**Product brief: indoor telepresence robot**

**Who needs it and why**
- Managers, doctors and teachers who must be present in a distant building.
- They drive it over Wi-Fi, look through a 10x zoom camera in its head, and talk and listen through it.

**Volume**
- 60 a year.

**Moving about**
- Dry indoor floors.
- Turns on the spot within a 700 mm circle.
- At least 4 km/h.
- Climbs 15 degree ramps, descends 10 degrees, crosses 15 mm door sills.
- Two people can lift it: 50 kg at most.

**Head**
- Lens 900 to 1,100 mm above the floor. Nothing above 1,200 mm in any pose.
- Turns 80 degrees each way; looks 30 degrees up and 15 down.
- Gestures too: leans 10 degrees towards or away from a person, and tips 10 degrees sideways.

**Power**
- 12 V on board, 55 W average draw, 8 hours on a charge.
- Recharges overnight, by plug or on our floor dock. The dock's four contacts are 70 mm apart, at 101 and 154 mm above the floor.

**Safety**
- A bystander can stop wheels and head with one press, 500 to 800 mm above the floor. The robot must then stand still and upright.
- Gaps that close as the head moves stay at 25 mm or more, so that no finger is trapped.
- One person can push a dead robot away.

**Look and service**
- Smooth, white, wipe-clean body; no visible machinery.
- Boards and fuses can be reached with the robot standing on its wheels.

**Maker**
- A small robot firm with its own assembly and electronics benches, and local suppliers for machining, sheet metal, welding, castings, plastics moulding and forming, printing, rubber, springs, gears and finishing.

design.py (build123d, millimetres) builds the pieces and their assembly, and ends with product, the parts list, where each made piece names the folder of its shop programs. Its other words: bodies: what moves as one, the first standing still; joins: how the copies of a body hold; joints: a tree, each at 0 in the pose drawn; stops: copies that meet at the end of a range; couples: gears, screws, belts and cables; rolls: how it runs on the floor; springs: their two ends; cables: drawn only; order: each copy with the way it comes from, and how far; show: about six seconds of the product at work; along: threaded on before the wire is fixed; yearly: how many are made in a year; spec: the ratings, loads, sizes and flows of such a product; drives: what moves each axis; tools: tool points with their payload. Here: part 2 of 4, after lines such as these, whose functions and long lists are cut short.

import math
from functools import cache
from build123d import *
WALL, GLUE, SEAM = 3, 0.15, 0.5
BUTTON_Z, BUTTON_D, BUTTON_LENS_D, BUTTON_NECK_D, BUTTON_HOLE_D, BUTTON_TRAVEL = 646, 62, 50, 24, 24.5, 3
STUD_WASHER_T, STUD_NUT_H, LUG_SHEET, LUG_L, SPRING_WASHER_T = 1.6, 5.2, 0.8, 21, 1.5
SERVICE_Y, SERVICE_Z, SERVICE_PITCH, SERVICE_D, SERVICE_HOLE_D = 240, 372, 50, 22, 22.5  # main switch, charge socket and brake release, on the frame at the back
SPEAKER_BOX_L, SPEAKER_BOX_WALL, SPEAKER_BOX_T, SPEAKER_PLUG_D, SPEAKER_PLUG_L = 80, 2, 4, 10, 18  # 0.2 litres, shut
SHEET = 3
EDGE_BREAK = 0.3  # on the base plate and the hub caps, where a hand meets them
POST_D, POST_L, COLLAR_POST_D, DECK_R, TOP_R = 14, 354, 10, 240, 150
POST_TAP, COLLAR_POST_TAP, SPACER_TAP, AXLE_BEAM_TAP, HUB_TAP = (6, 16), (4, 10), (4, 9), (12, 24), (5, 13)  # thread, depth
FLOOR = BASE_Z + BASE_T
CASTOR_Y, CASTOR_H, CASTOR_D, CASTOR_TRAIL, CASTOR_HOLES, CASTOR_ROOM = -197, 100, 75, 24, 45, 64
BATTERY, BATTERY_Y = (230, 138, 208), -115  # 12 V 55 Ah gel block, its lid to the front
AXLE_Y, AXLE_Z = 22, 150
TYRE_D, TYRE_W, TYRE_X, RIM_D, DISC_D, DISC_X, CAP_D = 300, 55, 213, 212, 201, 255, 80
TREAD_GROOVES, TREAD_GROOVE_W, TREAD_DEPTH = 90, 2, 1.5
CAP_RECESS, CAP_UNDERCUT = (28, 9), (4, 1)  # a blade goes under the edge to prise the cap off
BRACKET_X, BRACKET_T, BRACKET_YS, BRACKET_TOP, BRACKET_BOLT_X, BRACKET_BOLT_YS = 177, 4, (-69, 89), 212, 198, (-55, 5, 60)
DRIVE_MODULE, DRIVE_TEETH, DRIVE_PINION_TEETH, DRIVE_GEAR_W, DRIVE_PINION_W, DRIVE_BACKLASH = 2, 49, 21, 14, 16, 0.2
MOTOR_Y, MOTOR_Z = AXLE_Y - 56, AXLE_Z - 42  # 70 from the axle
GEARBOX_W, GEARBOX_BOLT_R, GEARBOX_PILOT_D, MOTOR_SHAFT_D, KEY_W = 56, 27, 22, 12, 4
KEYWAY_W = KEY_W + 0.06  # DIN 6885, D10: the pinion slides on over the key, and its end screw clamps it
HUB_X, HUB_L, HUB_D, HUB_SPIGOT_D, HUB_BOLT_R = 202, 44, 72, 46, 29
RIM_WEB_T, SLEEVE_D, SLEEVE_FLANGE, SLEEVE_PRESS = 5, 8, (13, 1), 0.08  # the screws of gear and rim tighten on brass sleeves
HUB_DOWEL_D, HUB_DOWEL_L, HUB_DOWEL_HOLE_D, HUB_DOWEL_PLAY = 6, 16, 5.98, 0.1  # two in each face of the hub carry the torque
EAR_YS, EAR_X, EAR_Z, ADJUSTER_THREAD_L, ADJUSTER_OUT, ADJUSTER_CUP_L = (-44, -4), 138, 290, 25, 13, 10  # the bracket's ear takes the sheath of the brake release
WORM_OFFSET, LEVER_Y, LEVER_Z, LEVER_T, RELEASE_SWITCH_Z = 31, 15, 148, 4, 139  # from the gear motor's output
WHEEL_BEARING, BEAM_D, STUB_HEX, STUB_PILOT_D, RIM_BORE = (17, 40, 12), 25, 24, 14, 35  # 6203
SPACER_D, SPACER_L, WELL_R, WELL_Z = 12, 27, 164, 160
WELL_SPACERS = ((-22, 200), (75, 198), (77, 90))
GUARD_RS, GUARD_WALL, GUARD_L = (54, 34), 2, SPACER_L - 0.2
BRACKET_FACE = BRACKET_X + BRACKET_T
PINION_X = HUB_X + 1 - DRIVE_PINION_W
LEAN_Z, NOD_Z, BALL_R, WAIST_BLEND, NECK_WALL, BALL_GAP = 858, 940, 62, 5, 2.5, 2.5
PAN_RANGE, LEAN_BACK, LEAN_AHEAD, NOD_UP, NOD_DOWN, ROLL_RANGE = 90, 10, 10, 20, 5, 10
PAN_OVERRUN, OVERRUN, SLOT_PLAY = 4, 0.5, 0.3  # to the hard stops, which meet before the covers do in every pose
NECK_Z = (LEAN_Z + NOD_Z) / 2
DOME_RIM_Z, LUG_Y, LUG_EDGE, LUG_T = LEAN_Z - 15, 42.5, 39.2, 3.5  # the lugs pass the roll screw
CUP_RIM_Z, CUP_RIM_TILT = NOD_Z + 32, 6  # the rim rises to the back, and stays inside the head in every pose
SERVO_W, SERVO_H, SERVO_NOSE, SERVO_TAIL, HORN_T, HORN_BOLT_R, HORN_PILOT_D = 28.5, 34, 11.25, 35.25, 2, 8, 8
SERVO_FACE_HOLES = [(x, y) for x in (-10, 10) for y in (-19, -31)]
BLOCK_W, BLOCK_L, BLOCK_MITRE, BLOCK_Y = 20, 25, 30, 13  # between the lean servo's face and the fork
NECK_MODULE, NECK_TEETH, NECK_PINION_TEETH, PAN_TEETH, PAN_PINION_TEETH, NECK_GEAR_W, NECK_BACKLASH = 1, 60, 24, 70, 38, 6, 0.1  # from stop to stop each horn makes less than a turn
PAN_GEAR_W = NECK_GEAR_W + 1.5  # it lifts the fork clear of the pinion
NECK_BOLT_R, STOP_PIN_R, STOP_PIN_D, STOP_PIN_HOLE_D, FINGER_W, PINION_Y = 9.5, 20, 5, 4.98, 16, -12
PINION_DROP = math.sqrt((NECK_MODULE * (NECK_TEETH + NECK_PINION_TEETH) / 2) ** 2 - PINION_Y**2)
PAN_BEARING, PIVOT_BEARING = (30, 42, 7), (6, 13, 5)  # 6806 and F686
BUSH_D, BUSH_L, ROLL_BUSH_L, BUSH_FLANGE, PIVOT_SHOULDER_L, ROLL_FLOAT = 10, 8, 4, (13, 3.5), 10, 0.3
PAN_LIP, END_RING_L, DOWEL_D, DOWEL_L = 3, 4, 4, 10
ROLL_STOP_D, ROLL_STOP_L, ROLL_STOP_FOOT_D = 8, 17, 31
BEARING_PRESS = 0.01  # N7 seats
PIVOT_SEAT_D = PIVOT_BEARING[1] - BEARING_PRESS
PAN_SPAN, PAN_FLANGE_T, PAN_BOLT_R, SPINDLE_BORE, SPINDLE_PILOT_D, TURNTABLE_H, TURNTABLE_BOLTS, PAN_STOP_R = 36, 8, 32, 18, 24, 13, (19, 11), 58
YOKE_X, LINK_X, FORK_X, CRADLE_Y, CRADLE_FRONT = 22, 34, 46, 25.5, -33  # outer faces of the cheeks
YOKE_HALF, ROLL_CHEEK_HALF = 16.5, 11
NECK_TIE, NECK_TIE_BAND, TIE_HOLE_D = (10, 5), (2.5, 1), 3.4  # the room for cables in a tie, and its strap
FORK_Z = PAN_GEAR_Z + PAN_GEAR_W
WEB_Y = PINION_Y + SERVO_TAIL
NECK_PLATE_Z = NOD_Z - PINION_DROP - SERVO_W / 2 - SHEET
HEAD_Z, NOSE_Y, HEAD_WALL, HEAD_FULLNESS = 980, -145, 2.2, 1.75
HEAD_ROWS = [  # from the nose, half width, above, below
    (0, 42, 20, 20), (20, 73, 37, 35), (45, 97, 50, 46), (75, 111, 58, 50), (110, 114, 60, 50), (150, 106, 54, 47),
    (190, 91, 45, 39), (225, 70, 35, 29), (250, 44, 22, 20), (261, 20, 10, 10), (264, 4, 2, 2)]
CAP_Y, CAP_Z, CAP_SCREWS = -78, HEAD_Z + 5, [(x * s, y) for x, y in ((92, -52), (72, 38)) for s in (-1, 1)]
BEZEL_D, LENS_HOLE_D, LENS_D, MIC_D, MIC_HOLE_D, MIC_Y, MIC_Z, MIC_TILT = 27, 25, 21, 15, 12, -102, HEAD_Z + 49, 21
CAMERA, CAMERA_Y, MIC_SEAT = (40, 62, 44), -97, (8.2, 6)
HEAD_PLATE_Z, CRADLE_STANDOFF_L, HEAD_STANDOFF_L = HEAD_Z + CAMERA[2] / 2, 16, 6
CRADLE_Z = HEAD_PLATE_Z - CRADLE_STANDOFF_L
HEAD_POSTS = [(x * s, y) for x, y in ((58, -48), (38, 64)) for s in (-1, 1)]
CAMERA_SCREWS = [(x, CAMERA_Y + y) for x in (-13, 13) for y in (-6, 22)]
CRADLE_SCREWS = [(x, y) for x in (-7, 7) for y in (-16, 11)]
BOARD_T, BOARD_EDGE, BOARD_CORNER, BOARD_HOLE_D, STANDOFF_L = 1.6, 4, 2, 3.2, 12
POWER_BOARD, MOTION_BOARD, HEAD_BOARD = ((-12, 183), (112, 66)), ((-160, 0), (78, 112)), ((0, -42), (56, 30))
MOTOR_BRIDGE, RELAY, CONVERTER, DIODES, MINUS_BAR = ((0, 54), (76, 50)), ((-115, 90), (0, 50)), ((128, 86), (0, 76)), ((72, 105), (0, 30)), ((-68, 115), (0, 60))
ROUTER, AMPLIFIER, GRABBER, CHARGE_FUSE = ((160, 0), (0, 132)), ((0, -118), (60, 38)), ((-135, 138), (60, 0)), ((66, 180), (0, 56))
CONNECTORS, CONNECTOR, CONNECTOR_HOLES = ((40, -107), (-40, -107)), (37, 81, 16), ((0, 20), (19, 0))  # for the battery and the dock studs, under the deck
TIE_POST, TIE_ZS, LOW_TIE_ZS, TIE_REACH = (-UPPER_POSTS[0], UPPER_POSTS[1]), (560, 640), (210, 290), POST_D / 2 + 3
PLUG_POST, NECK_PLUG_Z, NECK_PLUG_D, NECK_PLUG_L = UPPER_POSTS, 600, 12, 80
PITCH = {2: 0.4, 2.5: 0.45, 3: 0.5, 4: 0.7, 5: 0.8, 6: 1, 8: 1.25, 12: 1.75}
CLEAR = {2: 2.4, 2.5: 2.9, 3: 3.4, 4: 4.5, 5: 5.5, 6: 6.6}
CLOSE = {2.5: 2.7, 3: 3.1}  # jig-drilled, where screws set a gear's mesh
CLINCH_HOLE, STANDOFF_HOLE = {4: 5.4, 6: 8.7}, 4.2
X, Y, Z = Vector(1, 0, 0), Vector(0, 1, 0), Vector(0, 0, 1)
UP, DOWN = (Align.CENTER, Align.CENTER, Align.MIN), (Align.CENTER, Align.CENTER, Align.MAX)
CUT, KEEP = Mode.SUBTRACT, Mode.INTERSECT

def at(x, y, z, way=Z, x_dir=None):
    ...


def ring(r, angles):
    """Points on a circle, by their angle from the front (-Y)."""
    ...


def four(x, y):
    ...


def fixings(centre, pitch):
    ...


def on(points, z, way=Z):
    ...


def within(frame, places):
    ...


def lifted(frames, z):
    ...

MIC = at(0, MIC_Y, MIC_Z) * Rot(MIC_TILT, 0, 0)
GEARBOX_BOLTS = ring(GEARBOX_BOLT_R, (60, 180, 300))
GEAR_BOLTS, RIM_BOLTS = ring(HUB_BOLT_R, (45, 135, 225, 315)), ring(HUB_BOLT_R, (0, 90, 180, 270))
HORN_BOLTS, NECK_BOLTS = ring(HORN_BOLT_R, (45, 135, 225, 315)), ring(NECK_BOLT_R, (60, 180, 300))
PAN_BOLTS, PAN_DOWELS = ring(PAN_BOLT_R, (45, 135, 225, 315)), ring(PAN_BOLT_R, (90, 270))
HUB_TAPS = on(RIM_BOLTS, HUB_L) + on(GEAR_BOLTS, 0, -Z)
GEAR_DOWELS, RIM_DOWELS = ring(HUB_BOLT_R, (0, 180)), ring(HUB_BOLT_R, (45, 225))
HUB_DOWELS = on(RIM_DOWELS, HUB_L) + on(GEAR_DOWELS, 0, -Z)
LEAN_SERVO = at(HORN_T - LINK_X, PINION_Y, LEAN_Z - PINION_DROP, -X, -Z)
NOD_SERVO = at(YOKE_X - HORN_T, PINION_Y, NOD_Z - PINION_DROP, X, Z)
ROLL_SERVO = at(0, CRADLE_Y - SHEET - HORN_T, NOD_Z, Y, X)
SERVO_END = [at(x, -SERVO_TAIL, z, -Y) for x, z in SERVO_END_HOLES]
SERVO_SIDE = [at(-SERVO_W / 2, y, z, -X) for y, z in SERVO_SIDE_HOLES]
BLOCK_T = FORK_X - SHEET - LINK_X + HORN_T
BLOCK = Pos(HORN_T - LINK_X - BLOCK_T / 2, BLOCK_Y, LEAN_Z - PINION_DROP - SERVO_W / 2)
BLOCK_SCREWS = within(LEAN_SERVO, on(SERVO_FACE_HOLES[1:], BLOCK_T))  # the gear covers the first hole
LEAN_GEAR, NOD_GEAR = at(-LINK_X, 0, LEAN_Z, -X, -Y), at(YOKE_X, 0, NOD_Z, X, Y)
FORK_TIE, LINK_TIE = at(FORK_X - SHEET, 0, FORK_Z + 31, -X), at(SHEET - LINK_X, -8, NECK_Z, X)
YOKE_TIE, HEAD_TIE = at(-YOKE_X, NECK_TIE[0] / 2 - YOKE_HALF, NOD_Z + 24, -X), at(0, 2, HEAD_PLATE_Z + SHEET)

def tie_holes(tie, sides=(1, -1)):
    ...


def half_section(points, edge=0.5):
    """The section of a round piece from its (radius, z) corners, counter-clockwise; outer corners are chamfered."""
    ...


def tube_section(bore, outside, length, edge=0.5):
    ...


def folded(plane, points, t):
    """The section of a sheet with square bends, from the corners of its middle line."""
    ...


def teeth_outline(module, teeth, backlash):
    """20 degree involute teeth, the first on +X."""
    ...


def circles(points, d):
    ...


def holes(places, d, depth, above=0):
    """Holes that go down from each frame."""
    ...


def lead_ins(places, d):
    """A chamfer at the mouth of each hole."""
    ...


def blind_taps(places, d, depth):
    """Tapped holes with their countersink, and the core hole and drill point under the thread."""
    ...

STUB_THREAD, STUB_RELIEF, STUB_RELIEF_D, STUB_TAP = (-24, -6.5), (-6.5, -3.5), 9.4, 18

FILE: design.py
def make_stub_axle():  # z = 0 on the bracket's face
    seat, pilot, shoulder = WHEEL_BEARING[0] / 2, STUB_PILOT_D / 2 - 0.015, HUB_X - BRACKET_FACE
    end = shoulder + HUB_L - 0.3
    with BuildPart() as axle:
        revolve(half_section([(0, STUB_THREAD[0]), (4.8, STUB_THREAD[0]), (6, STUB_THREAD[0] + 1.2), (6, STUB_RELIEF[0]), (STUB_RELIEF_D / 2, STUB_RELIEF[0]), (STUB_RELIEF_D / 2, STUB_RELIEF[1]),
                              (pilot - 0.4, STUB_RELIEF[1]), (pilot, STUB_RELIEF[1] + 0.4), (pilot, 0), (11, 0), (11, shoulder - 0.5), (10.5, shoulder), (seat, shoulder), (seat, end - 0.8), (seat - 0.8, end), (0, end)], 0), Axis.Z)
        with BuildSketch():
            RegularPolygon(STUB_HEX / 2, 6, major_radius=False)
        extrude(amount=6)
        blind_taps([at(0, 0, end)], 8, STUB_TAP)
    return axle.part


def make_wheel_hub():  # z = 0 on the gear's seat
    seat, spigot = (WHEEL_BEARING[1] - BEARING_PRESS) / 2, HUB_SPIGOT_D / 2 - 0.02
    with BuildPart() as hub:
        revolve(half_section([(17, -10), (spigot, -10), (spigot, 0), (HUB_D / 2, 0), (HUB_D / 2, HUB_L), (seat, HUB_L), (seat, 0), (17, 0)]), Axis.Z)
        blind_taps(HUB_TAPS, *HUB_TAP)
        holes(HUB_DOWELS, HUB_DOWEL_HOLE_D, HUB_DOWEL_L / 2)
        lead_ins(HUB_DOWELS, HUB_DOWEL_HOLE_D)
    return hub.part


def screw_sleeve(length):  # z = 0 under its flange; it goes through the plastic and stands on the hub
    (flange, t), bore, body = SLEEVE_FLANGE, CLEAR[5] / 2, (SLEEVE_D + SLEEVE_PRESS) / 2
    with BuildPart() as sleeve:
        revolve(half_section([(bore, -length), (body, -length), (body, 0), (flange / 2, 0), (flange / 2, t), (bore, t)], 0.2), Axis.Z)
    return sleeve.part


def make_gear_sleeve():
    return screw_sleeve(DRIVE_GEAR_W)


def make_rim_sleeve():
    return screw_sleeve(RIM_WEB_T)


def make_wheel_inner_spacer():
    with BuildPart() as sleeve:
        revolve(tube_section(WHEEL_BEARING[0] + 0.2, 23, HUB_L - 2 * WHEEL_BEARING[2], 0.3), Axis.Z)
    return sleeve.part


def make_wheel_outer_spacer():
    with BuildPart() as sleeve:
        revolve(tube_section(34, WHEEL_BEARING[1] - 0.2, HUB_L - 2 * WHEEL_BEARING[2], 0.3), Axis.Z)
    return sleeve.part


def gear_blank(module, teeth, bore, width):
    with BuildPart() as blank:
        revolve(half_section([(bore / 2 + 0.5, 0), (module * (teeth + 2) / 2, 0), (module * (teeth + 2) / 2, width), (bore / 2 + 0.5, width), (bore / 2, width - 0.5), (bore / 2, 0.5)], 0), Axis.Z)
    return blank.part


def spur_gear(module, teeth, backlash, bore, width):
    with BuildPart() as gear:
        extrude(teeth_outline(module, teeth, backlash), width, dir=Z)
        revolve(half_section([(0, 0), (bore / 2 + 0.5, 0), (bore / 2, 0.5), (bore / 2, width - 0.5), (bore / 2 + 0.5, width), (0, width)], 0), Axis.Z, mode=CUT)
    return gear.part


def make_wheel_gear():
    with BuildPart() as gear:
        add(spur_gear(DRIVE_MODULE, DRIVE_TEETH, DRIVE_BACKLASH, HUB_SPIGOT_D, DRIVE_GEAR_W))
        holes(on(GEAR_BOLTS, DRIVE_GEAR_W), SLEEVE_D, DRIVE_GEAR_W)
        holes(on(GEAR_DOWELS, DRIVE_GEAR_W), HUB_DOWEL_D + HUB_DOWEL_PLAY, DRIVE_GEAR_W)
    return gear.part


KEYWAY_TO = MOTOR_SHAFT_D / 2 + 1.8  # DIN 6885, 4 x 4


def make_drive_pinion():
    with BuildPart() as gear:
        add(spur_gear(DRIVE_MODULE, DRIVE_PINION_TEETH, DRIVE_BACKLASH, MOTOR_SHAFT_D, DRIVE_PINION_W))
        Box(KEYWAY_TO, KEYWAY_W, DRIVE_PINION_W, align=(Align.MIN, Align.CENTER, Align.MIN), mode=CUT)
    return gear.part


def make_wheel_well():  # drawn in the robot's Y and Z
    with BuildPart() as wall:
        with BuildSketch() as outline:
            with Locations((0, WELL_Z)):
                Circle(WELL_R)
            split(bisect_by=Plane.ZX.offset(FLOOR + BRACKET_T + 1))
            fillet(outline.vertices().group_by(Axis.Y)[0], 10)
            circles([(AXLE_Y, AXLE_Z)], HUB_D + 6)
            circles(WELL_SPACERS, CLEAR[4])
        extrude(amount=SHEET)
    return wall.part


def round_gears(extra):
    """The outline round a wheel's gear and the screws of its motor."""
    (y0, z0, r0), (y1, z1, r1) = [(y, z, r + extra) for y, z, r in ((AXLE_Y, AXLE_Z, GUARD_RS[0]), (MOTOR_Y, MOTOR_Z, GUARD_RS[1]))]
    line, spread = math.atan2(z1 - z0, y1 - y0), math.acos((r0 - r1) / math.hypot(y1 - y0, z1 - z0))
    rim = lambda y, z, r, *angles: [(y + r * math.cos(line + a), z + r * math.sin(line + a)) for a in angles]
    with BuildSketch() as outline:
        with BuildLine():
            large, small = ThreePointArc(*rim(y0, z0, r0, spread, math.pi, -spread)), ThreePointArc(*rim(y1, z1, r1, -spread, 0, spread))
            Line(large @ 1, small @ 0)
            Line(small @ 1, large @ 0)
        make_face()
    return outline.sketch


def make_gear_guard():  # it hangs on the wheel well's spacers
    with BuildPart() as guard:
        with BuildSketch():
            add(round_gears(GUARD_WALL))
            for y, z in WELL_SPACERS:
                SlotCenterPoint(((y + AXLE_Y) / 2, (z + AXLE_Z) / 2), (y, z), 2 * GUARD_WALL)
            with Locations(*WELL_SPACERS):
                Circle(SPACER_D / 2 + 0.2 + GUARD_WALL)
            circles(WELL_SPACERS, SPACER_D + 0.4)
            add(round_gears(0), mode=CUT)
        extrude(amount=GUARD_L)
    return guard.part


def make_wheel_disc():
    with BuildPart() as disc:
        revolve(tube_section(RIM_BORE + 0.6, DISC_D, SHEET, 0), Axis.Z)
    return disc.part


def make_hub_cap():  # z = 0 on the wheel disc
    spigot, crown, (recess, deep), (under, gap) = RIM_BORE / 2 + 0.04, 4, CAP_RECESS, CAP_UNDERCUT
    with BuildPart() as cap:
        with BuildSketch(Plane.XZ) as section:
            with BuildLine():
                dome = RadiusArc((CAP_D / 2, 2), (0, 2 + crown), -((CAP_D / 2) ** 2 + crown**2) / (2 * crown))
                Polyline(dome @ 1, (0, deep - 10), (recess / 2, deep - 10), (recess / 2, -10), (spigot - 0.8, -10), (spigot, -8.5), (spigot, 0),
                         (CAP_D / 2 - under, 0), (CAP_D / 2 - under, gap), (CAP_D / 2, gap), dome @ 0)
            make_face()
            chamfer(section.vertices().group_by(Axis.X)[-1], EDGE_BREAK)
        revolve(axis=Axis.Z)
    return cap.part


# ---------------------------------------------------------------- pan bearing and gears
def make_pan_housing():  # z = 0 under the top plate
    seat = (PAN_BEARING[1] - BEARING_PRESS) / 2
    with BuildPart() as housing:
        revolve(half_section([(seat - 1.5, -PAN_SPAN - PAN_LIP), (26, -PAN_SPAN - PAN_LIP), (26, -PAN_FLANGE_T), (PAN_BOLT_R + 6, -PAN_FLANGE_T), (PAN_BOLT_R + 6, 0), (seat, 0), (seat, -PAN_SPAN), (seat - 1.5, -PAN_SPAN)]), Axis.Z)
        holes(on(PAN_BOLTS, 0), 4, PAN_FLANGE_T)
        holes(on(PAN_DOWELS, 0), DOWEL_D - 0.02, PAN_FLANGE_T)
    return housing.part


CIRCLIP_GROOVE, CIRCLIP_Z = (28.6, 1.6), -PAN_SPAN - END_RING_L  # DIN 471, 30 x 1.5; it sits under the housing, in reach of the pliers


def make_pan_spindle():  # z = 0 on the upper bearing
    bore, seat, pilot, (groove_d, groove_w) = SPINDLE_BORE / 2, PAN_BEARING[0] / 2, SPINDLE_PILOT_D / 2 - 0.02, CIRCLIP_GROOVE
    under, top = TURNTABLE_H - PAN_FLANGE_T, TURNTABLE_H + PAN_GEAR_W + SHEET
    with BuildPart() as spindle:
        revolve(half_section([(bore, CIRCLIP_Z - 4), (seat, CIRCLIP_Z - 4), (seat, 0), (seat + 1.7, 0), (seat + 1.7, under), (27, under), (27, TURNTABLE_H), (pilot, TURNTABLE_H), (pilot, top), (bore, top)]), Axis.Z)
        revolve(tube_section(groove_d, 32, groove_w, 0).moved(Pos(0, 0, CIRCLIP_Z - groove_w)), Axis.Z, mode=CUT)
        holes(on(four(*TURNTABLE_BOLTS), TURNTABLE_H), 4, PAN_FLANGE_T)
    return spindle.part


def make_pan_inner_spacer():
    with BuildPart() as sleeve:
        revolve(tube_section(PAN_BEARING[0] + 0.2, 33.6, PAN_SPAN - 2 * PAN_BEARING[2], 0.3), Axis.Z)
    return sleeve.part


def make_pan_end_ring():
    with BuildPart() as sleeve:
        revolve(tube_section(PAN_BEARING[0] + 0.2, 33.6, END_RING_L, 0.3), Axis.Z)
    return sleeve.part


def make_pan_outer_spacer():
    with BuildPart() as sleeve:
        revolve(tube_section(38.4, PAN_BEARING[1] - 0.2, PAN_SPAN - 2 * PAN_BEARING[2], 0.3), Axis.Z)
    return sleeve.part


def make_pan_gear():
    with BuildPart() as gear:
        add(spur_gear(NECK_MODULE, PAN_TEETH, NECK_BACKLASH, SPINDLE_PILOT_D, PAN_GEAR_W))
        holes(on(four(*TURNTABLE_BOLTS), PAN_GEAR_W), CLEAR[4], PAN_GEAR_W)
    return gear.part


PAN_PINION_HUB, PAN_PINION_FLOOR = TURNTABLE_H - HORN_T, 3


def pan_pinion_blank():  # z = 0 on the horn
    tip, top = NECK_MODULE * (PAN_PINION_TEETH + 2) / 2, PAN_PINION_HUB + NECK_GEAR_W
    with BuildPart() as blank:
        revolve(half_section([(HORN_PILOT_D / 2 + 0.5, 0), (12.5, 0), (13, 0.5), (13, PAN_PINION_HUB), (tip, PAN_PINION_HUB), (tip, top), (11, top), (10.5, top - 0.5), (10.5, PAN_PINION_FLOOR),
                              (HORN_PILOT_D / 2, PAN_PINION_FLOOR), (HORN_PILOT_D / 2, 0.5)], 0), Axis.Z)
    return blank.part


def make_pan_pinion():
    with BuildPart() as gear:
        extrude(teeth_outline(NECK_MODULE, PAN_PINION_TEETH, NECK_BACKLASH), PAN_PINION_HUB + NECK_GEAR_W, dir=Z)
        add(pan_pinion_blank(), mode=KEEP)
        holes(on(HORN_BOLTS, PAN_PINION_FLOOR), CLEAR[2], PAN_PINION_FLOOR)
    return gear.part


# ---------------------------------------------------------------- neck yokes
NECK_GEAR_WINDOWS, NECK_GEAR_WINDOW_D = ring(STOP_PIN_R, (60, 120, 180, 240, 300)), 11


def make_neck_gear():
    with BuildPart() as gear:
        add(spur_gear(NECK_MODULE, NECK_TEETH, NECK_BACKLASH, BUSH_D, NECK_GEAR_W))
        holes(on(NECK_BOLTS, NECK_GEAR_W), CLOSE[3], NECK_GEAR_W)
        holes(on(NECK_GEAR_WINDOWS, NECK_GEAR_W), NECK_GEAR_WINDOW_D, NECK_GEAR_W)
        holes(on([(0, -STOP_PIN_R)], NECK_GEAR_W), STOP_PIN_HOLE_D, NECK_GEAR_W)
    return gear.part


def make_neck_pinion():
    with BuildPart() as gear:
        add(spur_gear(NECK_MODULE, NECK_PINION_TEETH, NECK_BACKLASH, HORN_PILOT_D, NECK_GEAR_W))
        holes(on(HORN_BOLTS, NECK_GEAR_W), CLEAR[2], NECK_GEAR_W)
    return gear.part


SHOULDER_THREAD = (5, 9.5)  # ISO 7379, shoulder 6
BUSH_BORE_L = PIVOT_SHOULDER_L - PIVOT_BEARING[2] + 0.5


def make_pivot_bush():  # z = 0 on the cheek's outer face; pressed in from behind, it centres the gear and holds the pivot's shoulder
    (flange, t), seat, pilot, bore, thread = BUSH_FLANGE, BUSH_D / 2 + 0.02, BUSH_D / 2 - 0.01, PIVOT_BEARING[0] / 2, SHOULDER_THREAD[0] / 2
    with BuildPart() as bush:
        revolve(half_section([(thread, -SHEET - t), (flange / 2, -SHEET - t), (flange / 2, -SHEET), (seat, -SHEET), (seat, -0.5), (pilot, 0), (pilot, NECK_GEAR_W), (4, NECK_GEAR_W), (4, BUSH_L),
                              (bore, BUSH_L), (bore, BUSH_L - BUSH_BORE_L), (thread, BUSH_L - BUSH_BORE_L - 0.3)], 0.3), Axis.Z)
    return bush.part


ROLL_BUSH = at(0, -YOKE_HALF - 2 * SHEET, NOD_Z, -Y)
ROLL_SCREW_Y = CRADLE_FRONT - 1 - ROLL_FLOAT
ROLL_BUSH_BORE_L = ROLL_SCREW_Y + PIVOT_SHOULDER_L - ROLL_BUSH.position.Y + ROLL_BUSH_L


def make_roll_bush():  # z = 0 on the yoke's front cheek; pressed in from behind, it holds the axle of the roll bearing
    (flange, t), seat, bore, thread = BUSH_FLANGE, BUSH_D / 2 + 0.02, PIVOT_BEARING[0] / 2, SHOULDER_THREAD[0] / 2
    with BuildPart() as bush:
        revolve(half_section([(thread, -SHEET - t), (flange / 2, -SHEET - t), (flange / 2, -SHEET), (seat, -SHEET), (seat, -0.5), (seat - 0.03, 0), (seat - 0.03, ROLL_BUSH_L),
                              (bore, ROLL_BUSH_L), (bore, ROLL_BUSH_L - ROLL_BUSH_BORE_L), (thread, ROLL_BUSH_L - ROLL_BUSH_BORE_L - 0.3)], 0.3), Axis.Z)
    return bush.part


ROLL_STOP = at(0, 0, NOD_Z + SERVO_TAIL + SHEET)
ROLL_STOP_SCREWS = lifted(within(ROLL_SERVO, SERVO_END), 2 * SHEET)


def make_roll_stop():  # z = 0 on the yoke; the roll servo's four screws hold its foot, and its post stands in the cradle's slot
    foot, post = ROLL_STOP_FOOT_D / 2, ROLL_STOP_D / 2
    with BuildPart() as stop:
        revolve(half_section([(0, 0), (foot, 0), (foot, SHEET), (post + 1, SHEET), (post, SHEET + 1), (post, ROLL_STOP_L), (0, ROLL_STOP_L)]), Axis.Z)
        holes(within(ROLL_STOP.inverse(), ROLL_STOP_SCREWS), CLOSE[2.5], SHEET)
    return stop.part


def make_servo_block():  # z = 0 level with the servo's underside; its top is mitred to clear the gear
    rise = BLOCK_W / 2 * math.tan(math.radians(BLOCK_MITRE))
    with BuildPart() as spacer:
        with BuildSketch(Plane.YZ):
            Polygon((-BLOCK_W / 2, 0), (BLOCK_W / 2, 0), (BLOCK_W / 2, BLOCK_L + rise), (-BLOCK_W / 2, BLOCK_L - rise), align=None)
        extrude(amount=BLOCK_T / 2, both=True)
        holes(within(BLOCK.inverse(), BLOCK_SCREWS), CLOSE[2.5], BLOCK_T)
    return spacer.part


def stop_slot(back, ahead):
    """The slot in which a gear's pin meets its hard stops."""
    beyond = OVERRUN - math.degrees(SLOT_PLAY / STOP_PIN_R)
    with BuildSketch() as slot:
        SlotArc(Edge.make_circle(STOP_PIN_R, start_angle=270 - back - beyond, end_angle=270 + ahead + beyond), STOP_PIN_D + 2 * SLOT_PLAY)
    return slot.sketch


def cheeks(z, x):
    """Frames on both outer faces of a yoke, on its axis."""
    return [at(x, 0, z, X), at(-x, 0, z, -X)]


def outside(places):
    """The same frames on the far face of the sheet that lies on them."""
    return [place * Pos(0, 0, SHEET) for place in places]


def make_lean_fork():
    x, base, web, half = FORK_X - SHEET / 2, FORK_Z + SHEET / 2, WEB_Y + SHEET / 2, 17
    servo = (LEAN_SERVO * Pos(0, 0, -SERVO_H / 2)).position
    with BuildPart() as fork:
        extrude(folded(Plane.XZ, [(-x, LEAN_Z + half), (-x, base), (x, base), (x, LEAN_Z + half)], SHEET), half, both=True)
        fillet(fork.edges().filter_by(Axis.X).group_by(Axis.Z)[-1], half - 1)
        extrude(folded(Plane.YZ.offset(servo.X), [(half - 2, base), (web, base), (web, servo.Z + SERVO_W / 2)], SHEET), 13, both=True)
        with BuildSketch(Plane.YZ.offset(-FORK_X)), Locations((BLOCK_Y, servo.Z)):
            RectangleRounded(BLOCK_W, SERVO_W, 4)  # the cheek takes the servo's face, so that the teeth can't part
        extrude(amount=SHEET)
        with BuildSketch(Plane.XY.offset(FORK_Z)), Locations((0, -(PAN_STOP_R + half) / 2)):
            SlotCenterToCenter(PAN_STOP_R - half, FINGER_W, rotation=90)  # the finger between the pan stops
        extrude(amount=SHEET)
        holes([at(0, 0, FORK_Z + SHEET)], SPINDLE_PILOT_D + 0.1, SHEET)
        holes(on(four(*TURNTABLE_BOLTS), FORK_Z + SHEET), CLEAR[4], SHEET)
        holes(outside(within(LEAN_SERVO, SERVO_END) + BLOCK_SCREWS), CLOSE[2.5], SHEET)
        holes(cheeks(LEAN_Z, FORK_X), PIVOT_SEAT_D, SHEET)
        lead_ins(cheeks(LEAN_Z, FORK_X), PIVOT_SEAT_D)
        holes(tie_holes(FORK_TIE), TIE_HOLE_D, SHEET)
        extrude(stop_slot(LEAN_AHEAD, LEAN_BACK).moved(LEAN_GEAR), FORK_X - LINK_X, dir=-X, mode=CUT)
    return fork.part


def make_neck_link():
    x, web, z, end = LINK_X - SHEET / 2, WEB_Y + SHEET / 2, NOD_Z - PINION_DROP, 15
    with BuildPart() as link:
        extrude(folded(Plane.XY.offset(z), [(-x, -26), (-x, web), (x, web), (x, -26)], SHEET), 70, both=True)
        with BuildSketch(Plane.YZ) as outline:
            with Locations((-2, NECK_Z)):
                RectangleRounded(2 * end + 10, NOD_Z - LEAN_Z + 2 * end, end)
            with Locations((WEB_Y, z)):
                Rectangle(20, SERVO_W - 0.5)
        extrude(amount=LINK_X, both=True, mode=KEEP)
        holes(outside(within(NOD_SERVO, SERVO_END)), CLOSE[2.5], SHEET)
        holes(cheeks(NOD_Z, LINK_X), PIVOT_SEAT_D, SHEET)
        lead_ins(cheeks(NOD_Z, LINK_X), PIVOT_SEAT_D)
        holes(cheeks(LEAN_Z, LINK_X), BUSH_D, SHEET)
        holes(within(LEAN_GEAR, on(NECK_BOLTS, 0)), 3, SHEET)
        holes(tie_holes(LINK_TIE), TIE_HOLE_D, SHEET)
        extrude(stop_slot(NOD_UP, NOD_DOWN).moved(NOD_GEAR), LINK_X - YOKE_X, dir=X, mode=CUT)
    return link.part


ROLL_SEAT, HORN_SEAT = at(0, CRADLE_FRONT, NOD_Z, -Y), at(0, CRADLE_Y, NOD_Z, Y)

def make_nod_yoke():  # a third cheek is folded from the gear's cheek across the servo's back, for the roll bearing
    x, web, front = YOKE_X - SHEET / 2, NOD_Z + SERVO_TAIL + SHEET / 2, ROLL_BUSH.position.Y + SHEET / 2
    with BuildPart() as yoke:
        extrude(folded(Plane.XZ, [(-x, NOD_Z - YOKE_HALF), (-x, web), (x, web), (x, NOD_Z - YOKE_HALF)], SHEET), YOKE_HALF, both=True)
        fillet(yoke.edges().filter_by(Axis.X).group_by(Axis.Z)[0], YOKE_HALF - 1)
        extrude(folded(Plane.XY.offset(NOD_Z), [(x, 0), (x, front), (-ROLL_CHEEK_HALF, front)], SHEET), ROLL_CHEEK_HALF, both=True)
        fillet(yoke.edges().filter_by(Axis.Y).filter_by(lambda e: abs(e.center().X + ROLL_CHEEK_HALF) < 0.1), ROLL_CHEEK_HALF - 1)
        holes(outside(within(ROLL_SERVO, SERVO_END)), CLOSE[2.5], SHEET)
        holes([*cheeks(NOD_Z, YOKE_X), ROLL_BUSH], BUSH_D, SHEET)
        holes(within(NOD_GEAR, on(NECK_BOLTS, 0)), 3, SHEET)
        holes(tie_holes(YOKE_TIE, [1]), TIE_HOLE_D, SHEET)
    return yoke.part


def make_head_cradle():  # its front cheek stands off, for the servo's plugs
    front, rear, web, half, foot = CRADLE_FRONT + SHEET / 2, CRADLE_Y - SHEET / 2, CRADLE_Z + SHEET / 2, 12.5, NOD_Z - 10
    stop = math.radians(ROLL_RANGE + OVERRUN)
    slot = (CRADLE_Z + SHEET - NOD_Z) * math.tan(stop) + ROLL_STOP_D / 2 / math.cos(stop)
    with BuildPart() as cradle:
        extrude(folded(Plane.YZ, [(front, foot), (front, web), (rear, web), (rear, foot)], SHEET), half, both=True)
        fillet(cradle.edges().filter_by(Axis.Y).group_by(Axis.Z)[0], 10)
        with BuildSketch(Plane.XY.offset(CRADLE_Z)):
            RectangleRounded(2 * slot + 10, 20, 5)
        extrude(amount=SHEET)
        with BuildSketch(Plane.XY.offset(CRADLE_Z)), Locations((0, -1)):
            RectangleRounded(2 * slot, ROLL_STOP_D + 3, 2)  # the hard stops of the roll; the cradle goes on 2 further back
        extrude(amount=SHEET, mode=CUT)
        holes(on(CRADLE_SCREWS, CRADLE_Z + SHEET), STANDOFF_HOLE, SHEET)
        holes([ROLL_SEAT], PIVOT_SEAT_D, SHEET)
        lead_ins([ROLL_SEAT], PIVOT_SEAT_D)
        holes(within(ROLL_SERVO, on(HORN_BOLTS, HORN_T + SHEET)), CLEAR[2], SHEET)
        holes([HORN_SEAT], HORN_PILOT_D, SHEET)
    return cradle.part


NECK_PLATE_SCREWS = [(place.position.X, place.position.Y) for place in within(NOD_SERVO, SERVO_SIDE)]
LUGS = [(0, -LUG_Y), (0, LUG_Y)]


def make_neck_plate():
    with BuildPart() as plate:
        with BuildSketch():
            RectangleRounded(20, 2 * LUG_Y + 10, 5)
            circles(NECK_PLATE_SCREWS, CLEAR[2.5])
            circles(LUGS, 3)
        extrude(amount=SHEET)
    return plate.part


# ---------------------------------------------------------------- neck covers and head
def ball_section(centre, rim, inset=0):
    """A ball from its open rim to the neck's waist, where it blends into the other."""
    r, reach, rise = BALL_R - inset, BALL_R + WAIST_BLEND, NECK_Z - centre
    blend = Vector(math.sqrt(reach**2 - rise**2), rise)  # the blend's centre, from the ball's
    with BuildSketch(Plane.XZ) as section:
        with BuildLine():
            ball = ThreePointArc((math.sqrt(r**2 - (rim - centre) ** 2), rim), (r, centre), blend * (r / reach) + (0, centre))
            waist = TangentArc(ball @ 1, (blend.X - WAIST_BLEND - inset, NECK_Z), tangent=ball % 1)
            Polyline(waist @ 1, (0, NECK_Z), (0, rim), ball @ 0)
        make_face()
    return section.sketch


def neck_cover(centre, rim, lug_z0, lug_z1):
    with BuildPart() as cover:
        revolve(ball_section(centre, rim, NECK_WALL), Axis.Z)
        with Locations(*on([(0, s * (LUG_EDGE + 15)) for s in (-1, 1)], lug_z0)):
            Box(14, 30, lug_z1 - lug_z0, align=UP, mode=CUT)
        room = cover.part
        revolve(ball_section(centre, rim), Axis.Z, mode=Mode.REPLACE)
        add(room, mode=CUT)
        holes(on(LUGS, lug_z1), CLEAR[3], lug_z1 - lug_z0)
    return cover.part


def make_neck_dome():
    return neck_cover(LEAN_Z, DOME_RIM_Z, NECK_PLATE_Z + SHEET, NECK_Z)


def make_neck_cup():
    with BuildPart() as cup:
        add(neck_cover(NOD_Z, CUP_RIM_Z + 10, NECK_Z, NECK_Z + LUG_T))
        split(bisect_by=Plane(Pos(0, 0, CUP_RIM_Z) * Rot(CUP_RIM_TILT, 0, 0)), keep=Keep.BOTTOM)
    return cup.part


@cache
def head_body(inset=0):
    """The head as a solid: lens-shaped sections from the flat nose to the tail."""
    rows = HEAD_ROWS
    if inset:
        rows = []
        for before, row, after in zip(HEAD_ROWS[:1] + HEAD_ROWS, HEAD_ROWS[:-2], HEAD_ROWS[1:]):
            slopes = [(b - a) / (after[0] - before[0]) for a, b in zip(before[1:], after[1:])]
            rows.append((row[0], *(size - inset * math.hypot(1, slope) for size, slope in zip(row[1:], slopes))))
        rows[0] = (inset, *(a + (b - a) * inset / rows[1][0] for a, b in zip(rows[0][1:], rows[1][1:])))
        rows.append((HEAD_ROWS[-1][0] - 2.5 * inset, 18, 9, 9))
    full = lambda v: math.copysign(abs(v) ** (2 / HEAD_FULLNESS), v)
    sections = []
    for s, half, above, below in rows:
        turns = [k * math.pi / 10 for k in range(20)]
        points = [Vector(half * full(round(math.sin(t), 9)), NOSE_Y + s, HEAD_Z - (below if math.cos(t) > 0 else above) * full(round(math.cos(t), 9))) for t in turns]
        sections.append(Wire([Edge.make_spline(points, periodic=True, parameters=list(range(21)))]))
    return Solid.make_loft(sections)


def cap_room(gap):
    return Solid.make_box(300, 300, 100, Plane((-150, CAP_Y + gap, CAP_Z)))


def make_head_shell():
    with BuildPart() as hollow:
        add(head_body(HEAD_WALL))
        holes(on(CAP_SCREWS, CAP_Z + 1), 11, 70)  # bosses
        holes([MIC], MIC_HOLE_D + 6, 6, above=5)
    with BuildPart() as posts:  # they carry the head plate
        with Locations(*on(HEAD_POSTS, HEAD_PLATE_Z)):
            Cylinder(5, 80, align=DOWN)
        add(head_body(HEAD_WALL / 2), mode=KEEP)
    with BuildPart() as shell:
        add(head_body())
        fillet(shell.faces().filter_by(GeomType.PLANE).sort_by(Axis.Y)[0].edges(), 4)
        add(hollow.part, mode=CUT)
        add(cap_room(0), mode=CUT)
        add(posts.part)
        with Locations(at(0, 0, NOD_Z, X)):
            Sphere(BALL_R + BALL_GAP, rotation=(0, 90, 30), mode=CUT)
        holes([at(0, NOSE_Y, HEAD_Z, -Y)], LENS_HOLE_D, 6, above=1)
        holes([MIC * Pos(0, 0, -1)], MIC_D + 0.4, 0.01, above=5)
        holes([MIC], MIC_HOLE_D, 10)
        holes(on(CAP_SCREWS, CAP_Z - 4), 6.6, 70)
        holes(on(CAP_SCREWS, CAP_Z), CLEAR[3], 4)
        holes(on(HEAD_POSTS, HEAD_PLATE_Z), 4, 9)
    return shell.part


def make_head_cap():
    with BuildPart() as hollow:
        add(head_body(HEAD_WALL))
        holes(on(CAP_SCREWS, CAP_Z - 1, -Z), 9, 60)  # bosses
    with BuildPart() as cap:
        add(head_body())
        add(hollow.part, mode=CUT)
        add(cap_room(0.3), mode=KEEP)
        holes(on(CAP_SCREWS, CAP_Z, -Z), 4, 9)
    return cap.part


HEAD_GROMMETS, HEAD_GROMMET_D = ((-29, -9), (29, -9)), 25  # the plugs pass, and the harness swings free in it


def make_head_plate():
    (_, front), (wide, _), (_, rear), (narrow, _) = HEAD_POSTS
    nose = CAMERA[0] / 2 + 1
    with BuildPart() as plate:
        with BuildSketch() as outline:
            half = [(nose, CAMERA_Y - 13), (nose + 6, front - 20), (wide + 8, front - 7), (narrow + 6, rear + 6)]
            Polygon(*half, *[(-x, y) for x, y in half[::-1]], align=None)
            fillet(outline.vertices(), 5)
            with Locations((0, 42)):
                RectangleRounded(54, 36, 8, mode=CUT)
            circles(HEAD_GROMMETS, HEAD_GROMMET_D)
            circles(HEAD_POSTS + CAMERA_SCREWS + CRADLE_SCREWS, CLEAR[3])
            circles(fixings(*HEAD_BOARD), STANDOFF_HOLE)
        extrude(amount=SHEET)
        holes(tie_holes(Pos(0, 0, -HEAD_PLATE_Z) * HEAD_TIE), TIE_HOLE_D, SHEET)
    return plate.part


def make_camera_bezel():  # z = 0 on the nose
    body, bore = LENS_HOLE_D / 2 - 0.1, LENS_D / 2 + 0.25
    with BuildPart() as bezel:
        revolve(half_section([(bore, -3.5), (body, -3.5), (body, 0), (BEZEL_D / 2, 0), (BEZEL_D / 2, 1), (bore, 1)], 0.25), Axis.Z)
    return bezel.part


def make_microphone_holder():  # z = 0 on its seat
    body, seat, back = MIC_HOLE_D / 2 - 0.1, MIC_SEAT[0] / 2, -1 - MIC_SEAT[1]
    with BuildPart() as holder:
        revolve(half_section([(seat, back), (body, back), (body, 0), (MIC_D / 2, 0), (MIC_D / 2, 1.5), (1, 1.5), (1, -1), (seat, -1)], 0.3), Axis.Z)
    return holder.part


# ---------------------------------------------------------------- circuit boards
def bare_board(pitch):
    with BuildPart() as board:
        with BuildSketch():
            RectangleRounded(pitch[0] + 2 * BOARD_EDGE, pitch[1] + 2 * BOARD_EDGE, BOARD_CORNER)
            circles(fixings((0, 0), pitch), BOARD_HOLE_D)
        extrude(amount=BOARD_T)
    return board.part


def make_power_board():
    return bare_board(POWER_BOARD[1])


def make_motion_board():
    return bare_board(MOTION_BOARD[1])


def make_head_board():
    return bare_board(HEAD_BOARD[1])


# ---------------------------------------------------------------- standard parts
BUTTON_HEADS = {3: (5.7, 1.65, 2), 4: (7.6, 2.2, 2.5), 5: (9.5, 2.75, 3), 6: (10.5, 3.3, 4), 8: (14, 4.4, 5)}  # ISO 7380: across, high, key
CAP_HEADS = {2: (3.8, 2, 1.5), 2.5: (4.5, 2.5, 2), 3: (5.5, 3, 2.5), 6: (10, 6, 5)}  # ISO 4762


@cache
def screw(d, length, cap=False):
    across, high, key = (CAP_HEADS if cap else BUTTON_HEADS)[d]
    r, tip = across / 2, 0.12 * d
    crown = [(r, 0.9 * high), (0.92 * r, high)] if cap else [(r, 0.15 * high), (0.9 * r, 0.42 * high), (0.68 * r, 0.76 * high), (0.46 * r, high)]
    with BuildPart() as part:
        revolve(half_section([(0, -length), (d / 2 - tip, -length), (d / 2, tip - length), (d / 2, 0), (r, 0), *crown, (0, high)], 0), Axis.Z)
        with BuildSketch(Plane.XY.offset(high)):
            RegularPolygon(key / 2, 6, major_radius=False)
        extrude(amount=-0.55 * high, mode=CUT)
    return part.part


@cache
def shoulder_screw(length):  # ISO 7379, shoulder 6 f9
    (d, thread), r = SHOULDER_THREAD, PIVOT_BEARING[0] / 2 - 0.01
    with BuildPart() as part:
        revolve(half_section([(0, -length - thread), (d / 2, -length - thread), (d / 2, -length), (r, -length), (r, 0), (5, 0), (5, 4.5), (0, 4.5)], 0.3), Axis.Z)
        with BuildSketch(Plane.XY.offset(4.5)):
            RegularPolygon(1.5, 6, major_radius=False)
        extrude(amount=-2.5, mode=CUT)
    return part.part


@cache
def nut(d, flats, high, collar=0):
    with BuildPart() as part:
        with BuildSketch():
            RegularPolygon(flats / 2, 6, major_radius=False)
        extrude(amount=high)
        if collar:
            Cylinder(0.45 * flats, high + collar, align=UP)
        Cylinder(d / 2, high + collar, align=UP, mode=CUT)
    return part.part


@cache
def round_part(*points):
    with BuildPart() as part:
        revolve(half_section(list(points), 0), Axis.Z)
    return part.part


def sleeve(bore, outside, z0, z1):
    return round_part((bore / 2, z0), (outside / 2, z0), (outside / 2, z1), (bore / 2, z1))


def pin(d, z0, z1):
    return round_part((0, z0), (0.4 * d, z0), (d / 2, z0 + 0.1 * d), (d / 2, z1 - 0.1 * d), (0.4 * d, z1), (0, z1))


def clinch_nut(d, body, high):
    return round_part((d / 2, -0.9), (CLINCH_HOLE[d] / 2, -0.9), (CLINCH_HOLE[d] / 2, 0), (body / 2, 0), (body / 2, high), (d / 2, high))


def inner_ring(size):
    bore, outside, w = size
    r = bore / 2 + 0.16 * (outside - bore)
    return round_part((bore / 2 + 0.3, 0), (r, 0), (r, w), (bore / 2 + 0.3, w), (bore / 2, w - 0.3), (bore / 2, 0.3))


def outer_ring(size, flange=0):
    """The outer ring with its balls and seals."""
    bore, outside, w = size
    seal, land, r = bore / 2 + 0.16 * (outside - bore) + 0.05, outside / 2 - 0.15 * (outside - bore), outside / 2
    rim = [(r, w - flange), (r + flange, w - flange), (r + flange, w)] if flange else [(r, w - 0.3), (r - 0.3, w)]
    return round_part((seal, 0.3), (land, 0.3), (land, 0), (r - 0.3, 0), (r, 0.3), *rim, (land, w), (land, w - 0.3), (seal, w - 0.3))


def make_circlip():
    with BuildPart() as clip:
        with BuildSketch():
            with Locations((0, 0.6)):
                Circle(17.2)
            with Locations((-3.6, -16), (3.6, -16)):
                Circle(2.7)
                Circle(1, mode=CUT)
            circles([(0, 0)], CIRCLIP_GROOVE[0])
            with Locations((0, -16)):
                Rectangle(2.4, 10, mode=CUT)
        extrude(amount=1.5)
    return clip.part


def block(x0, x1, y0, y1, z0, z1, mode=Mode.ADD):
    with Locations((x0, y0, z0)):
        Box(x1 - x0, y1 - y0, z1 - z0, align=Align.MIN, mode=mode)


def female(places, d, depth):
    """The tapped holes of a bought unit, for the parts list."""
    return [{"male": False, "d": d, "pitch": PITCH[d], "from": list(p.position), "to": list((p * Pos(0, 0, -depth)).position)} for p in places]


# ---------------------------------------------------------------- bought units
def make_tyre():
    with BuildPart() as tyre:
        with BuildSketch(Plane.XZ) as section:
            with BuildLine():
                tread = ThreePointArc((TYRE_D / 2 - 4, 0), (TYRE_D / 2, TYRE_W / 2), (TYRE_D / 2 - 4, TYRE_W))
                Polyline(tread @ 1, (RIM_D / 2, TYRE_W), (RIM_D / 2, 0), tread @ 0)
            make_face()
            fillet(section.vertices().filter_by(lambda v: v.X > RIM_D / 2 + 1), 15)
        revolve(axis=Axis.Z)
        with PolarLocations(TYRE_D / 2, TREAD_GROOVES):
            Box(2 * TREAD_DEPTH, TREAD_GROOVE_W, TYRE_W, align=UP, mode=CUT)
    return tyre.part


def make_wheel_rim():  # z = 0 at the tyre's inner side
    web, face, r, well = HUB_X + HUB_L - TYRE_X, DISC_X - TYRE_X, RIM_D / 2, DISC_D / 2 + 0.5
    with BuildPart() as rim:
        revolve(half_section([(RIM_BORE / 2, web), (HUB_D / 2 + 0.1, web), (HUB_D / 2 + 0.1, web - 5), (HUB_D / 2 + 5, web - 5), (HUB_D / 2 + 5, web), (well, web), (well, 1), (r, 1), (r, TYRE_W),
                              (r - 2, TYRE_W), (well, TYRE_W - 4), (well, face), (well - 5, face), (well - 5, web + RIM_WEB_T), (22, web + RIM_WEB_T), (22, face), (RIM_BORE / 2, face)], 0), Axis.Z)
        with Locations((0, 0, web)), PolarLocations(70, 8):
            Box(64, 4, 10, align=DOWN)
        holes(on(RIM_BOLTS, web + RIM_WEB_T), SLEEVE_D, RIM_WEB_T)
        holes(on(RIM_DOWELS, web + RIM_WEB_T), HUB_DOWEL_D + HUB_DOWEL_PLAY, RIM_WEB_T)
    return rim.part


GEARBOX_TAPS = [at(s * GEARBOX_W / 2, y, z, s * X) for s in (-1, 1) for y, z in GEARBOX_BOLTS]


def make_gearmotor():  # X along the output; worm box, upright motor, brake and encoder
    with BuildPart() as unit:
        with Locations(at(0, 0, 0, X)):
            Cylinder(36, GEARBOX_W)
            Cylinder(GEARBOX_PILOT_D / 2, GEARBOX_W + 6)
        with Locations((0, -WORM_OFFSET, 0)):
            add(round_part((0, -36), (14, -36), (17, -33), (17, 30), (27, 36), (27, 40), (31.5, 40), (31.5, 136), (29, 139), (29, 158), (18, 158), (18, 168), (0, 168)))
        block(-10, 10, 28 - WORM_OFFSET, 40 - WORM_OFFSET, 106, 130)  # the socket
        block(-10, 10, 24 - WORM_OFFSET, 2, 130, RELEASE_SWITCH_Z + 5)  # the seat of the release switch
        block(-5, 5, 26 - WORM_OFFSET, LEVER_Y + 4, LEVER_Z, LEVER_Z + LEVER_T)  # the brake's release lever
        holes([at(0, LEVER_Y, LEVER_Z + LEVER_T)], 2, LEVER_T)
        holes([at(0, 0, 0, X) * Pos(0, 0, 40)], 17.2, 80)
        holes(GEARBOX_TAPS, 6, 11)
    return unit.part


def make_release_switch():  # the brake's lever holds it closed, and lets it open as soon as it is lifted
    with BuildPart() as switch:
        block(-10, 10, 2, 10, RELEASE_SWITCH_Z - 5, RELEASE_SWITCH_Z + 5)
        with Locations((0, 6, RELEASE_SWITCH_Z)):
            Cylinder(1.5, LEVER_Z - RELEASE_SWITCH_Z, align=UP)
    return switch.part


def make_cable_adjuster():  # z = 0 under the cup that takes the sheath
    return round_part((1.25, -ADJUSTER_THREAD_L), (3, -ADJUSTER_THREAD_L), (3, 0), (4.5, 0), (4.5, ADJUSTER_CUP_L), (2.6, ADJUSTER_CUP_L), (2.6, 2), (1.25, 2))


def make_gearmotor_shaft():  # z = 0 on the gearbox's face
    shoulder, r = PINION_X - BRACKET_X, MOTOR_SHAFT_D / 2 - 0.01
    end = shoulder + DRIVE_PINION_W - 0.3
    with BuildPart() as shaft:
        add(round_part((0, -GEARBOX_W), (8.5, -GEARBOX_W), (8.5, shoulder), (r, shoulder), (r, end - 0.5), (r - 0.5, end), (0, end)))
        block(0, KEYWAY_TO - 0.3, 0.02 - KEY_W / 2, KEY_W / 2 - 0.02, shoulder + 2, end - 2)
        holes([at(0, 0, end)], 5, 14)
    return shaft.part


def make_castor_plate():  # z = 0 on the floor
    with BuildPart() as plate:
        with BuildSketch(Plane.XY.offset(CASTOR_H)):
            RectangleRounded(60, 60, 6)
            circles(four(CASTOR_HOLES / 2, CASTOR_HOLES / 2), CLEAR[6])
        extrude(amount=-3)
        add(round_part((0, 84), (8, 84), (8, 85.9), (5, 85.9), (5, 92), (22, 92), (22, CASTOR_H - 3), (0, CASTOR_H - 3)))
    return plate.part


def make_castor_fork():
    with BuildPart() as fork:
        add(sleeve(10.1, 46, 86, 91.95))
        with BuildSketch(Plane.YZ):
            Polygon((-16, 88), (CASTOR_TRAIL - 9, 31), (CASTOR_TRAIL + 9, 31), (CASTOR_TRAIL + 9, 50), (16, 88), align=None)
        extrude(amount=16.5, both=True)
        block(-14, 14, -30, 50, 0, 86, CUT)
        holes([at(0, 0, 92)], 10.1, 10)
        with Locations(at(0, CASTOR_TRAIL, CASTOR_D / 2, X)):
            Cylinder(4, 34)
    return fork.part


def make_castor_wheel():
    r = CASTOR_D / 2
    return round_part((4.05, -13.9), (9, -13.9), (9, -6), (r - 9, -6), (r - 9, -12), (r - 3, -12), (r, -7), (r, 7), (r - 3, 12), (r - 9, 12), (r - 9, 6), (9, 6), (9, 13.9), (4.05, 13.9))


TERMINALS = [(x, 0) for x in (-95, 95)]


def make_battery():
    with BuildPart() as battery:
        Box(*BATTERY, align=UP)
        fillet(battery.edges(), 3)
        with Locations(*on(TERMINALS, BATTERY[2])):
            Cylinder(8, 4, align=UP)
        holes(on(TERMINALS, BATTERY[2] + 4), 6, 14)
    return battery.part


FUSE_BODY = (20, 38, 14)  # width, reach from the terminal, height


def make_terminal_fuse():  # z = 0 on the plus terminal
    w, reach, high = FUSE_BODY
    with BuildPart() as fuse:
        block(-w / 2, w / 2, -reach, w / 2, 0, 3)
        block(-w / 2, w / 2, -reach, -w / 2 - 2, 0, high)
        holes([at(0, 0, 3)], CLEAR[6], 3)
    return fuse.part


def make_terminal_boot():  # it grips the fuse, and reaches down to the battery's lid
    w, reach, high = FUSE_BODY
    with BuildPart() as boot:
        block(-w / 2 - 2, w / 2 + 2, -reach - 2, w / 2 + 2, -4, high + 2)
        fillet(boot.edges().filter_by(lambda e: e.center().Z > 0), 2.5)
        block(0.2 - w / 2, w / 2 - 0.2, 0.2 - reach, w / 2 - 0.2, -4, high, CUT)
        block(-3.5, 3.5, -reach - 2, 1 - reach, -4, high / 2 + 4, CUT)
    return boot.part


def make_servo():
    with BuildPart() as case:
        block(-SERVO_W / 2, SERVO_W / 2, -SERVO_TAIL, SERVO_NOSE, -SERVO_H, 0)
        chamfer(case.edges().filter_by(Axis.Z), 2)
        for x in (-12, 2):
            block(x, x + 10, -30, -25, -SERVO_H - 3, -SERVO_H)  # two keyed bus sockets
        holes([at(0, 0, 0)], 20.7, 3.05)
        holes([at(0, 0, 0)], 6.1, 12)
        holes(on(SERVO_FACE_HOLES, 0) + SERVO_END + SERVO_SIDE, 2.5, 5.5)
    return case.part


def make_servo_horn():  # its boss centres the pinion
    boss = HORN_PILOT_D / 2 - 0.015
    with BuildPart() as horn:
        add(round_part((0, -11.9), (3, -11.9), (3, -3), (10.25, -3), (10.25, HORN_T), (boss, HORN_T), (boss, HORN_T + 1.7), (boss - 0.3, HORN_T + 2), (0, HORN_T + 2)))
        holes(on(HORN_BOLTS, HORN_T), 2, 4.8)
    return horn.part


def make_camera():
    with BuildPart() as camera:
        Box(*CAMERA)
        chamfer(camera.edges().filter_by(Axis.Y), 3)
        with BuildSketch(Plane.XY.shift_origin((0, NOSE_Y - CAMERA_Y, 0))):
            with BuildLine():
                glass = RadiusArc((0, -0.5), (LENS_D / 2, 0.6), -50)
                Polyline(glass @ 1, (LENS_D / 2, 6), (13, 6), (13, 20), (0, 20), glass @ 0)
            make_face()
        revolve(axis=Axis.Y)
        block(-8, 8, 10, 16, -CAMERA[2] / 2 - 0.01, -CAMERA[2] / 2 + 3, CUT)
        holes(CAMERA_TAPS, 3, 6)
    return camera.part


CAMERA_TAPS = on([(x, y - CAMERA_Y) for x, y in CAMERA_SCREWS], CAMERA[2] / 2)
BUTTON_NUT_Z = -WALL - 0.65  # the nut's rim meets the hollow of the panel


def make_button():
    r, lens, neck = BUTTON_D / 2, BUTTON_LENS_D / 2 + 0.2, BUTTON_NECK_D / 2
    with BuildPart() as body:
        add(round_part((0, -24), (neck, -24), (neck, 0), (r, 0), (r, 5), (r - 2, 8), (lens, 8), (lens, 1.5), (6.2, 1.5), (6.2, -16), (0, -16)))
        block(-10, 10, -5, 5, -40, -24)  # contact block and lamp holder
    return body.part


def make_button_lens():
    r = BUTTON_LENS_D / 2
    with BuildPart() as lens:
        with BuildSketch(Plane.XZ):
            with BuildLine():
                dome = RadiusArc((r, 9), (0, 14), -(r**2 + 5**2) / 10)
                Polyline(dome @ 1, (0, -12), (6, -12), (6, 1.5 + BUTTON_TRAVEL), (r, 1.5 + BUTTON_TRAVEL), dome @ 0)
            make_face()
        revolve(axis=Axis.Z)
    return lens.part


def make_main_switch():
    with BuildPart() as switch:
        add(round_part((0, -34), (SERVICE_D / 2, -34), (SERVICE_D / 2, 0), (16, 0), (16, 3), (11, 5), (0, 5)))
        block(-13, 13, -3, 3, 4, 11)
    return switch.part


def make_charge_socket():
    with BuildPart() as socket:
        add(round_part((0, -26), (SERVICE_D / 2, -26), (SERVICE_D / 2, 0), (14, 0), (14, 2), (8, 2), (8, -14), (0, -14)))
        holes(on(ring(4, (0, 90, 270)), -14), 2.4, 8)
    return socket.part


def make_release_knob():
    return round_part((0, -40), (SERVICE_D / 2, -40), (SERVICE_D / 2, 0), (14, 0), (14, 2), (4, 2), (4, 8), (12, 11), (12, 14), (0, 15))


def make_cable_tie():  # round a post and the cables on both sides of it
    span = 2 * (TIE_REACH + 3) - POST_D
    with BuildPart() as tie:
        with BuildSketch():
            SlotCenterToCenter(span, POST_D + 2.4)
            SlotCenterToCenter(span, POST_D, mode=CUT)
            with Locations((0, POST_D / 2 + 3)):
                Rectangle(6, 5)
        extrude(amount=4.8)
    return tie.part


def make_neck_tie():  # z = 0 on the sheet; it goes through the sheet and round the cables
    (wide, high), (band, t) = NECK_TIE, NECK_TIE_BAND
    with BuildPart() as tie:
        with BuildSketch(Plane.XZ), Locations((0, (high - SHEET) / 2)):
            RectangleRounded(wide + 2 * t, high + SHEET + 2 * t, t + 0.5)
            Rectangle(wide, high + SHEET, mode=CUT)
        extrude(amount=band / 2, both=True)
        block(wide / 2, wide / 2 + 3.5, -2, 2, high - 3, high + t)
    return tie.part


def make_neck_plug():  # plug and socket, mated
    r, end = NECK_PLUG_D / 2, NECK_PLUG_L / 2
    return round_part((0, -end), (3.5, -end), (r, 12 - end), (r, -4), (r - 1, -4), (r - 1, 4), (r, 4), (r, end - 12), (3.5, end), (0, end))


def make_speaker_plug():  # socket and plug, mated; z = 0 on the box
    r = SPEAKER_PLUG_D / 2
    return round_part((0, -8), (r, -8), (r, 0), (r + 3, 0), (r + 3, 1.5), (r - 1, 1.5), (r - 1, SPEAKER_PLUG_L - 5), (2.5, SPEAKER_PLUG_L), (0, SPEAKER_PLUG_L))


def make_ring_lug():
    with BuildPart() as lug:
        with BuildSketch():
            Circle(6)
            Rectangle(LUG_L - 8, 5, align=(Align.MIN, Align.CENTER))
            circles([(0, 0)], 6.4)
        extrude(amount=LUG_SHEET)
        with Locations(at(LUG_L, 0, LUG_SHEET / 2, X)):
            Cylinder(2.8, 10, align=DOWN)
    return lug.part


def flanged_box(pitch, size, t=2, hole=4):
    """A boxed unit that stands on a fixing flange."""
    with BuildPart() as unit:
        with BuildSketch():
            RectangleRounded(max(pitch[0] + 12, size[0]), max(pitch[1] + 12, size[1]), 3)
            circles(fixings((0, 0), pitch), CLEAR[hole])
        extrude(amount=t)
        with BuildSketch():
            RectangleRounded(size[0], size[1], 3)
        extrude(amount=size[2])
    return unit.part


def make_motor_bridge():
    with BuildPart() as bridge:
        add(flanged_box(MOTOR_BRIDGE[1], (62, 62, 12)))
        with Locations((0, 0, 12)), GridLocations(7, 0, 9, 1):
            Box(2, 32, 14, align=UP)
        block(-29, 29, 19, 30, 12, 24)  # battery and motor terminals
        block(-15, 15, -29, -20, 12, 21)  # signal plug
    return bridge.part


def make_relay():
    with BuildPart() as relay:
        add(flanged_box(RELAY[1], (34, 34, 34)))
        with Locations((0, 0, 34)), GridLocations(16, 16, 2, 2):
            Box(8, 1.2, 10, align=UP)
    return relay.part


def make_fuse_holder():
    with BuildPart() as holder:
        add(flanged_box(CHARGE_FUSE[1], (22, 42, 18)))
        block(-3, 3, -10, 10, 18, 26)
    return holder.part


def make_converter():
    with BuildPart() as converter:
        add(flanged_box(CONVERTER[1], (56, 62, 16)))
        with Locations((0, -7, 16)), GridLocations(7, 0, 8, 1):
            Box(2, 42, 8, align=UP)
        block(-12, 12, 19, 29, 16, 24)  # its plug
    return converter.part


DIODE_TERMINALS = ((-6.5, 5), (6.5, 5), (0, -5))  # dock, socket, common cathode


def make_charge_diodes():  # the base plate is their heat sink
    with BuildPart() as module:
        add(flanged_box(DIODES[1], (25, 20, 10)))
        with Locations(*on(DIODE_TERMINALS, 10)):
            Cylinder(3.5, 2, align=UP)
    return module.part


MINUS_YS = (-18, -9, 0, 9, 18)


def make_minus_bar():
    with BuildPart() as bar:
        add(flanged_box(MINUS_BAR[1], (16, 48, 10)))
        with Locations(*on([(0, y) for y in MINUS_YS], 10)):
            Cylinder(4, 4, align=UP)
    return bar.part


def make_connector():  # plug and socket, mated
    with BuildPart() as pair:
        Box(*CONNECTOR, align=DOWN)
        chamfer(pair.edges().filter_by(Axis.Y), 2)
        with Locations((0, -CONNECTOR[1] / 4, -CONNECTOR[2])):
            Box(CONNECTOR[0], 12, 3, mode=CUT)  # the plug's grip
        holes(on(fixings(*CONNECTOR_HOLES), 0), CLEAR[3], CONNECTOR[2])
    return pair.part


def make_grabber():
    with BuildPart() as grabber:
        add(flanged_box(GRABBER[1], (46, 28, 14)))
        block(-16, -4, -5, 5, 14, 18)  # video and sound come in
        block(4, 16, -5, 5, 14, 18)  # USB
    return grabber.part


ROUTER_SOCKETS = (-24, 22)


def make_router():
    with BuildPart() as router:
        add(flanged_box(ROUTER[1], (78, 116, 26)))
        with Locations((26, -44, 26), (26, 30, 26)):
            Cylinder(4, 85, align=UP)
        for x in ROUTER_SOCKETS:
            block(x - 8, x + 8, 46, 58, 7, 20, CUT)
    return router.part
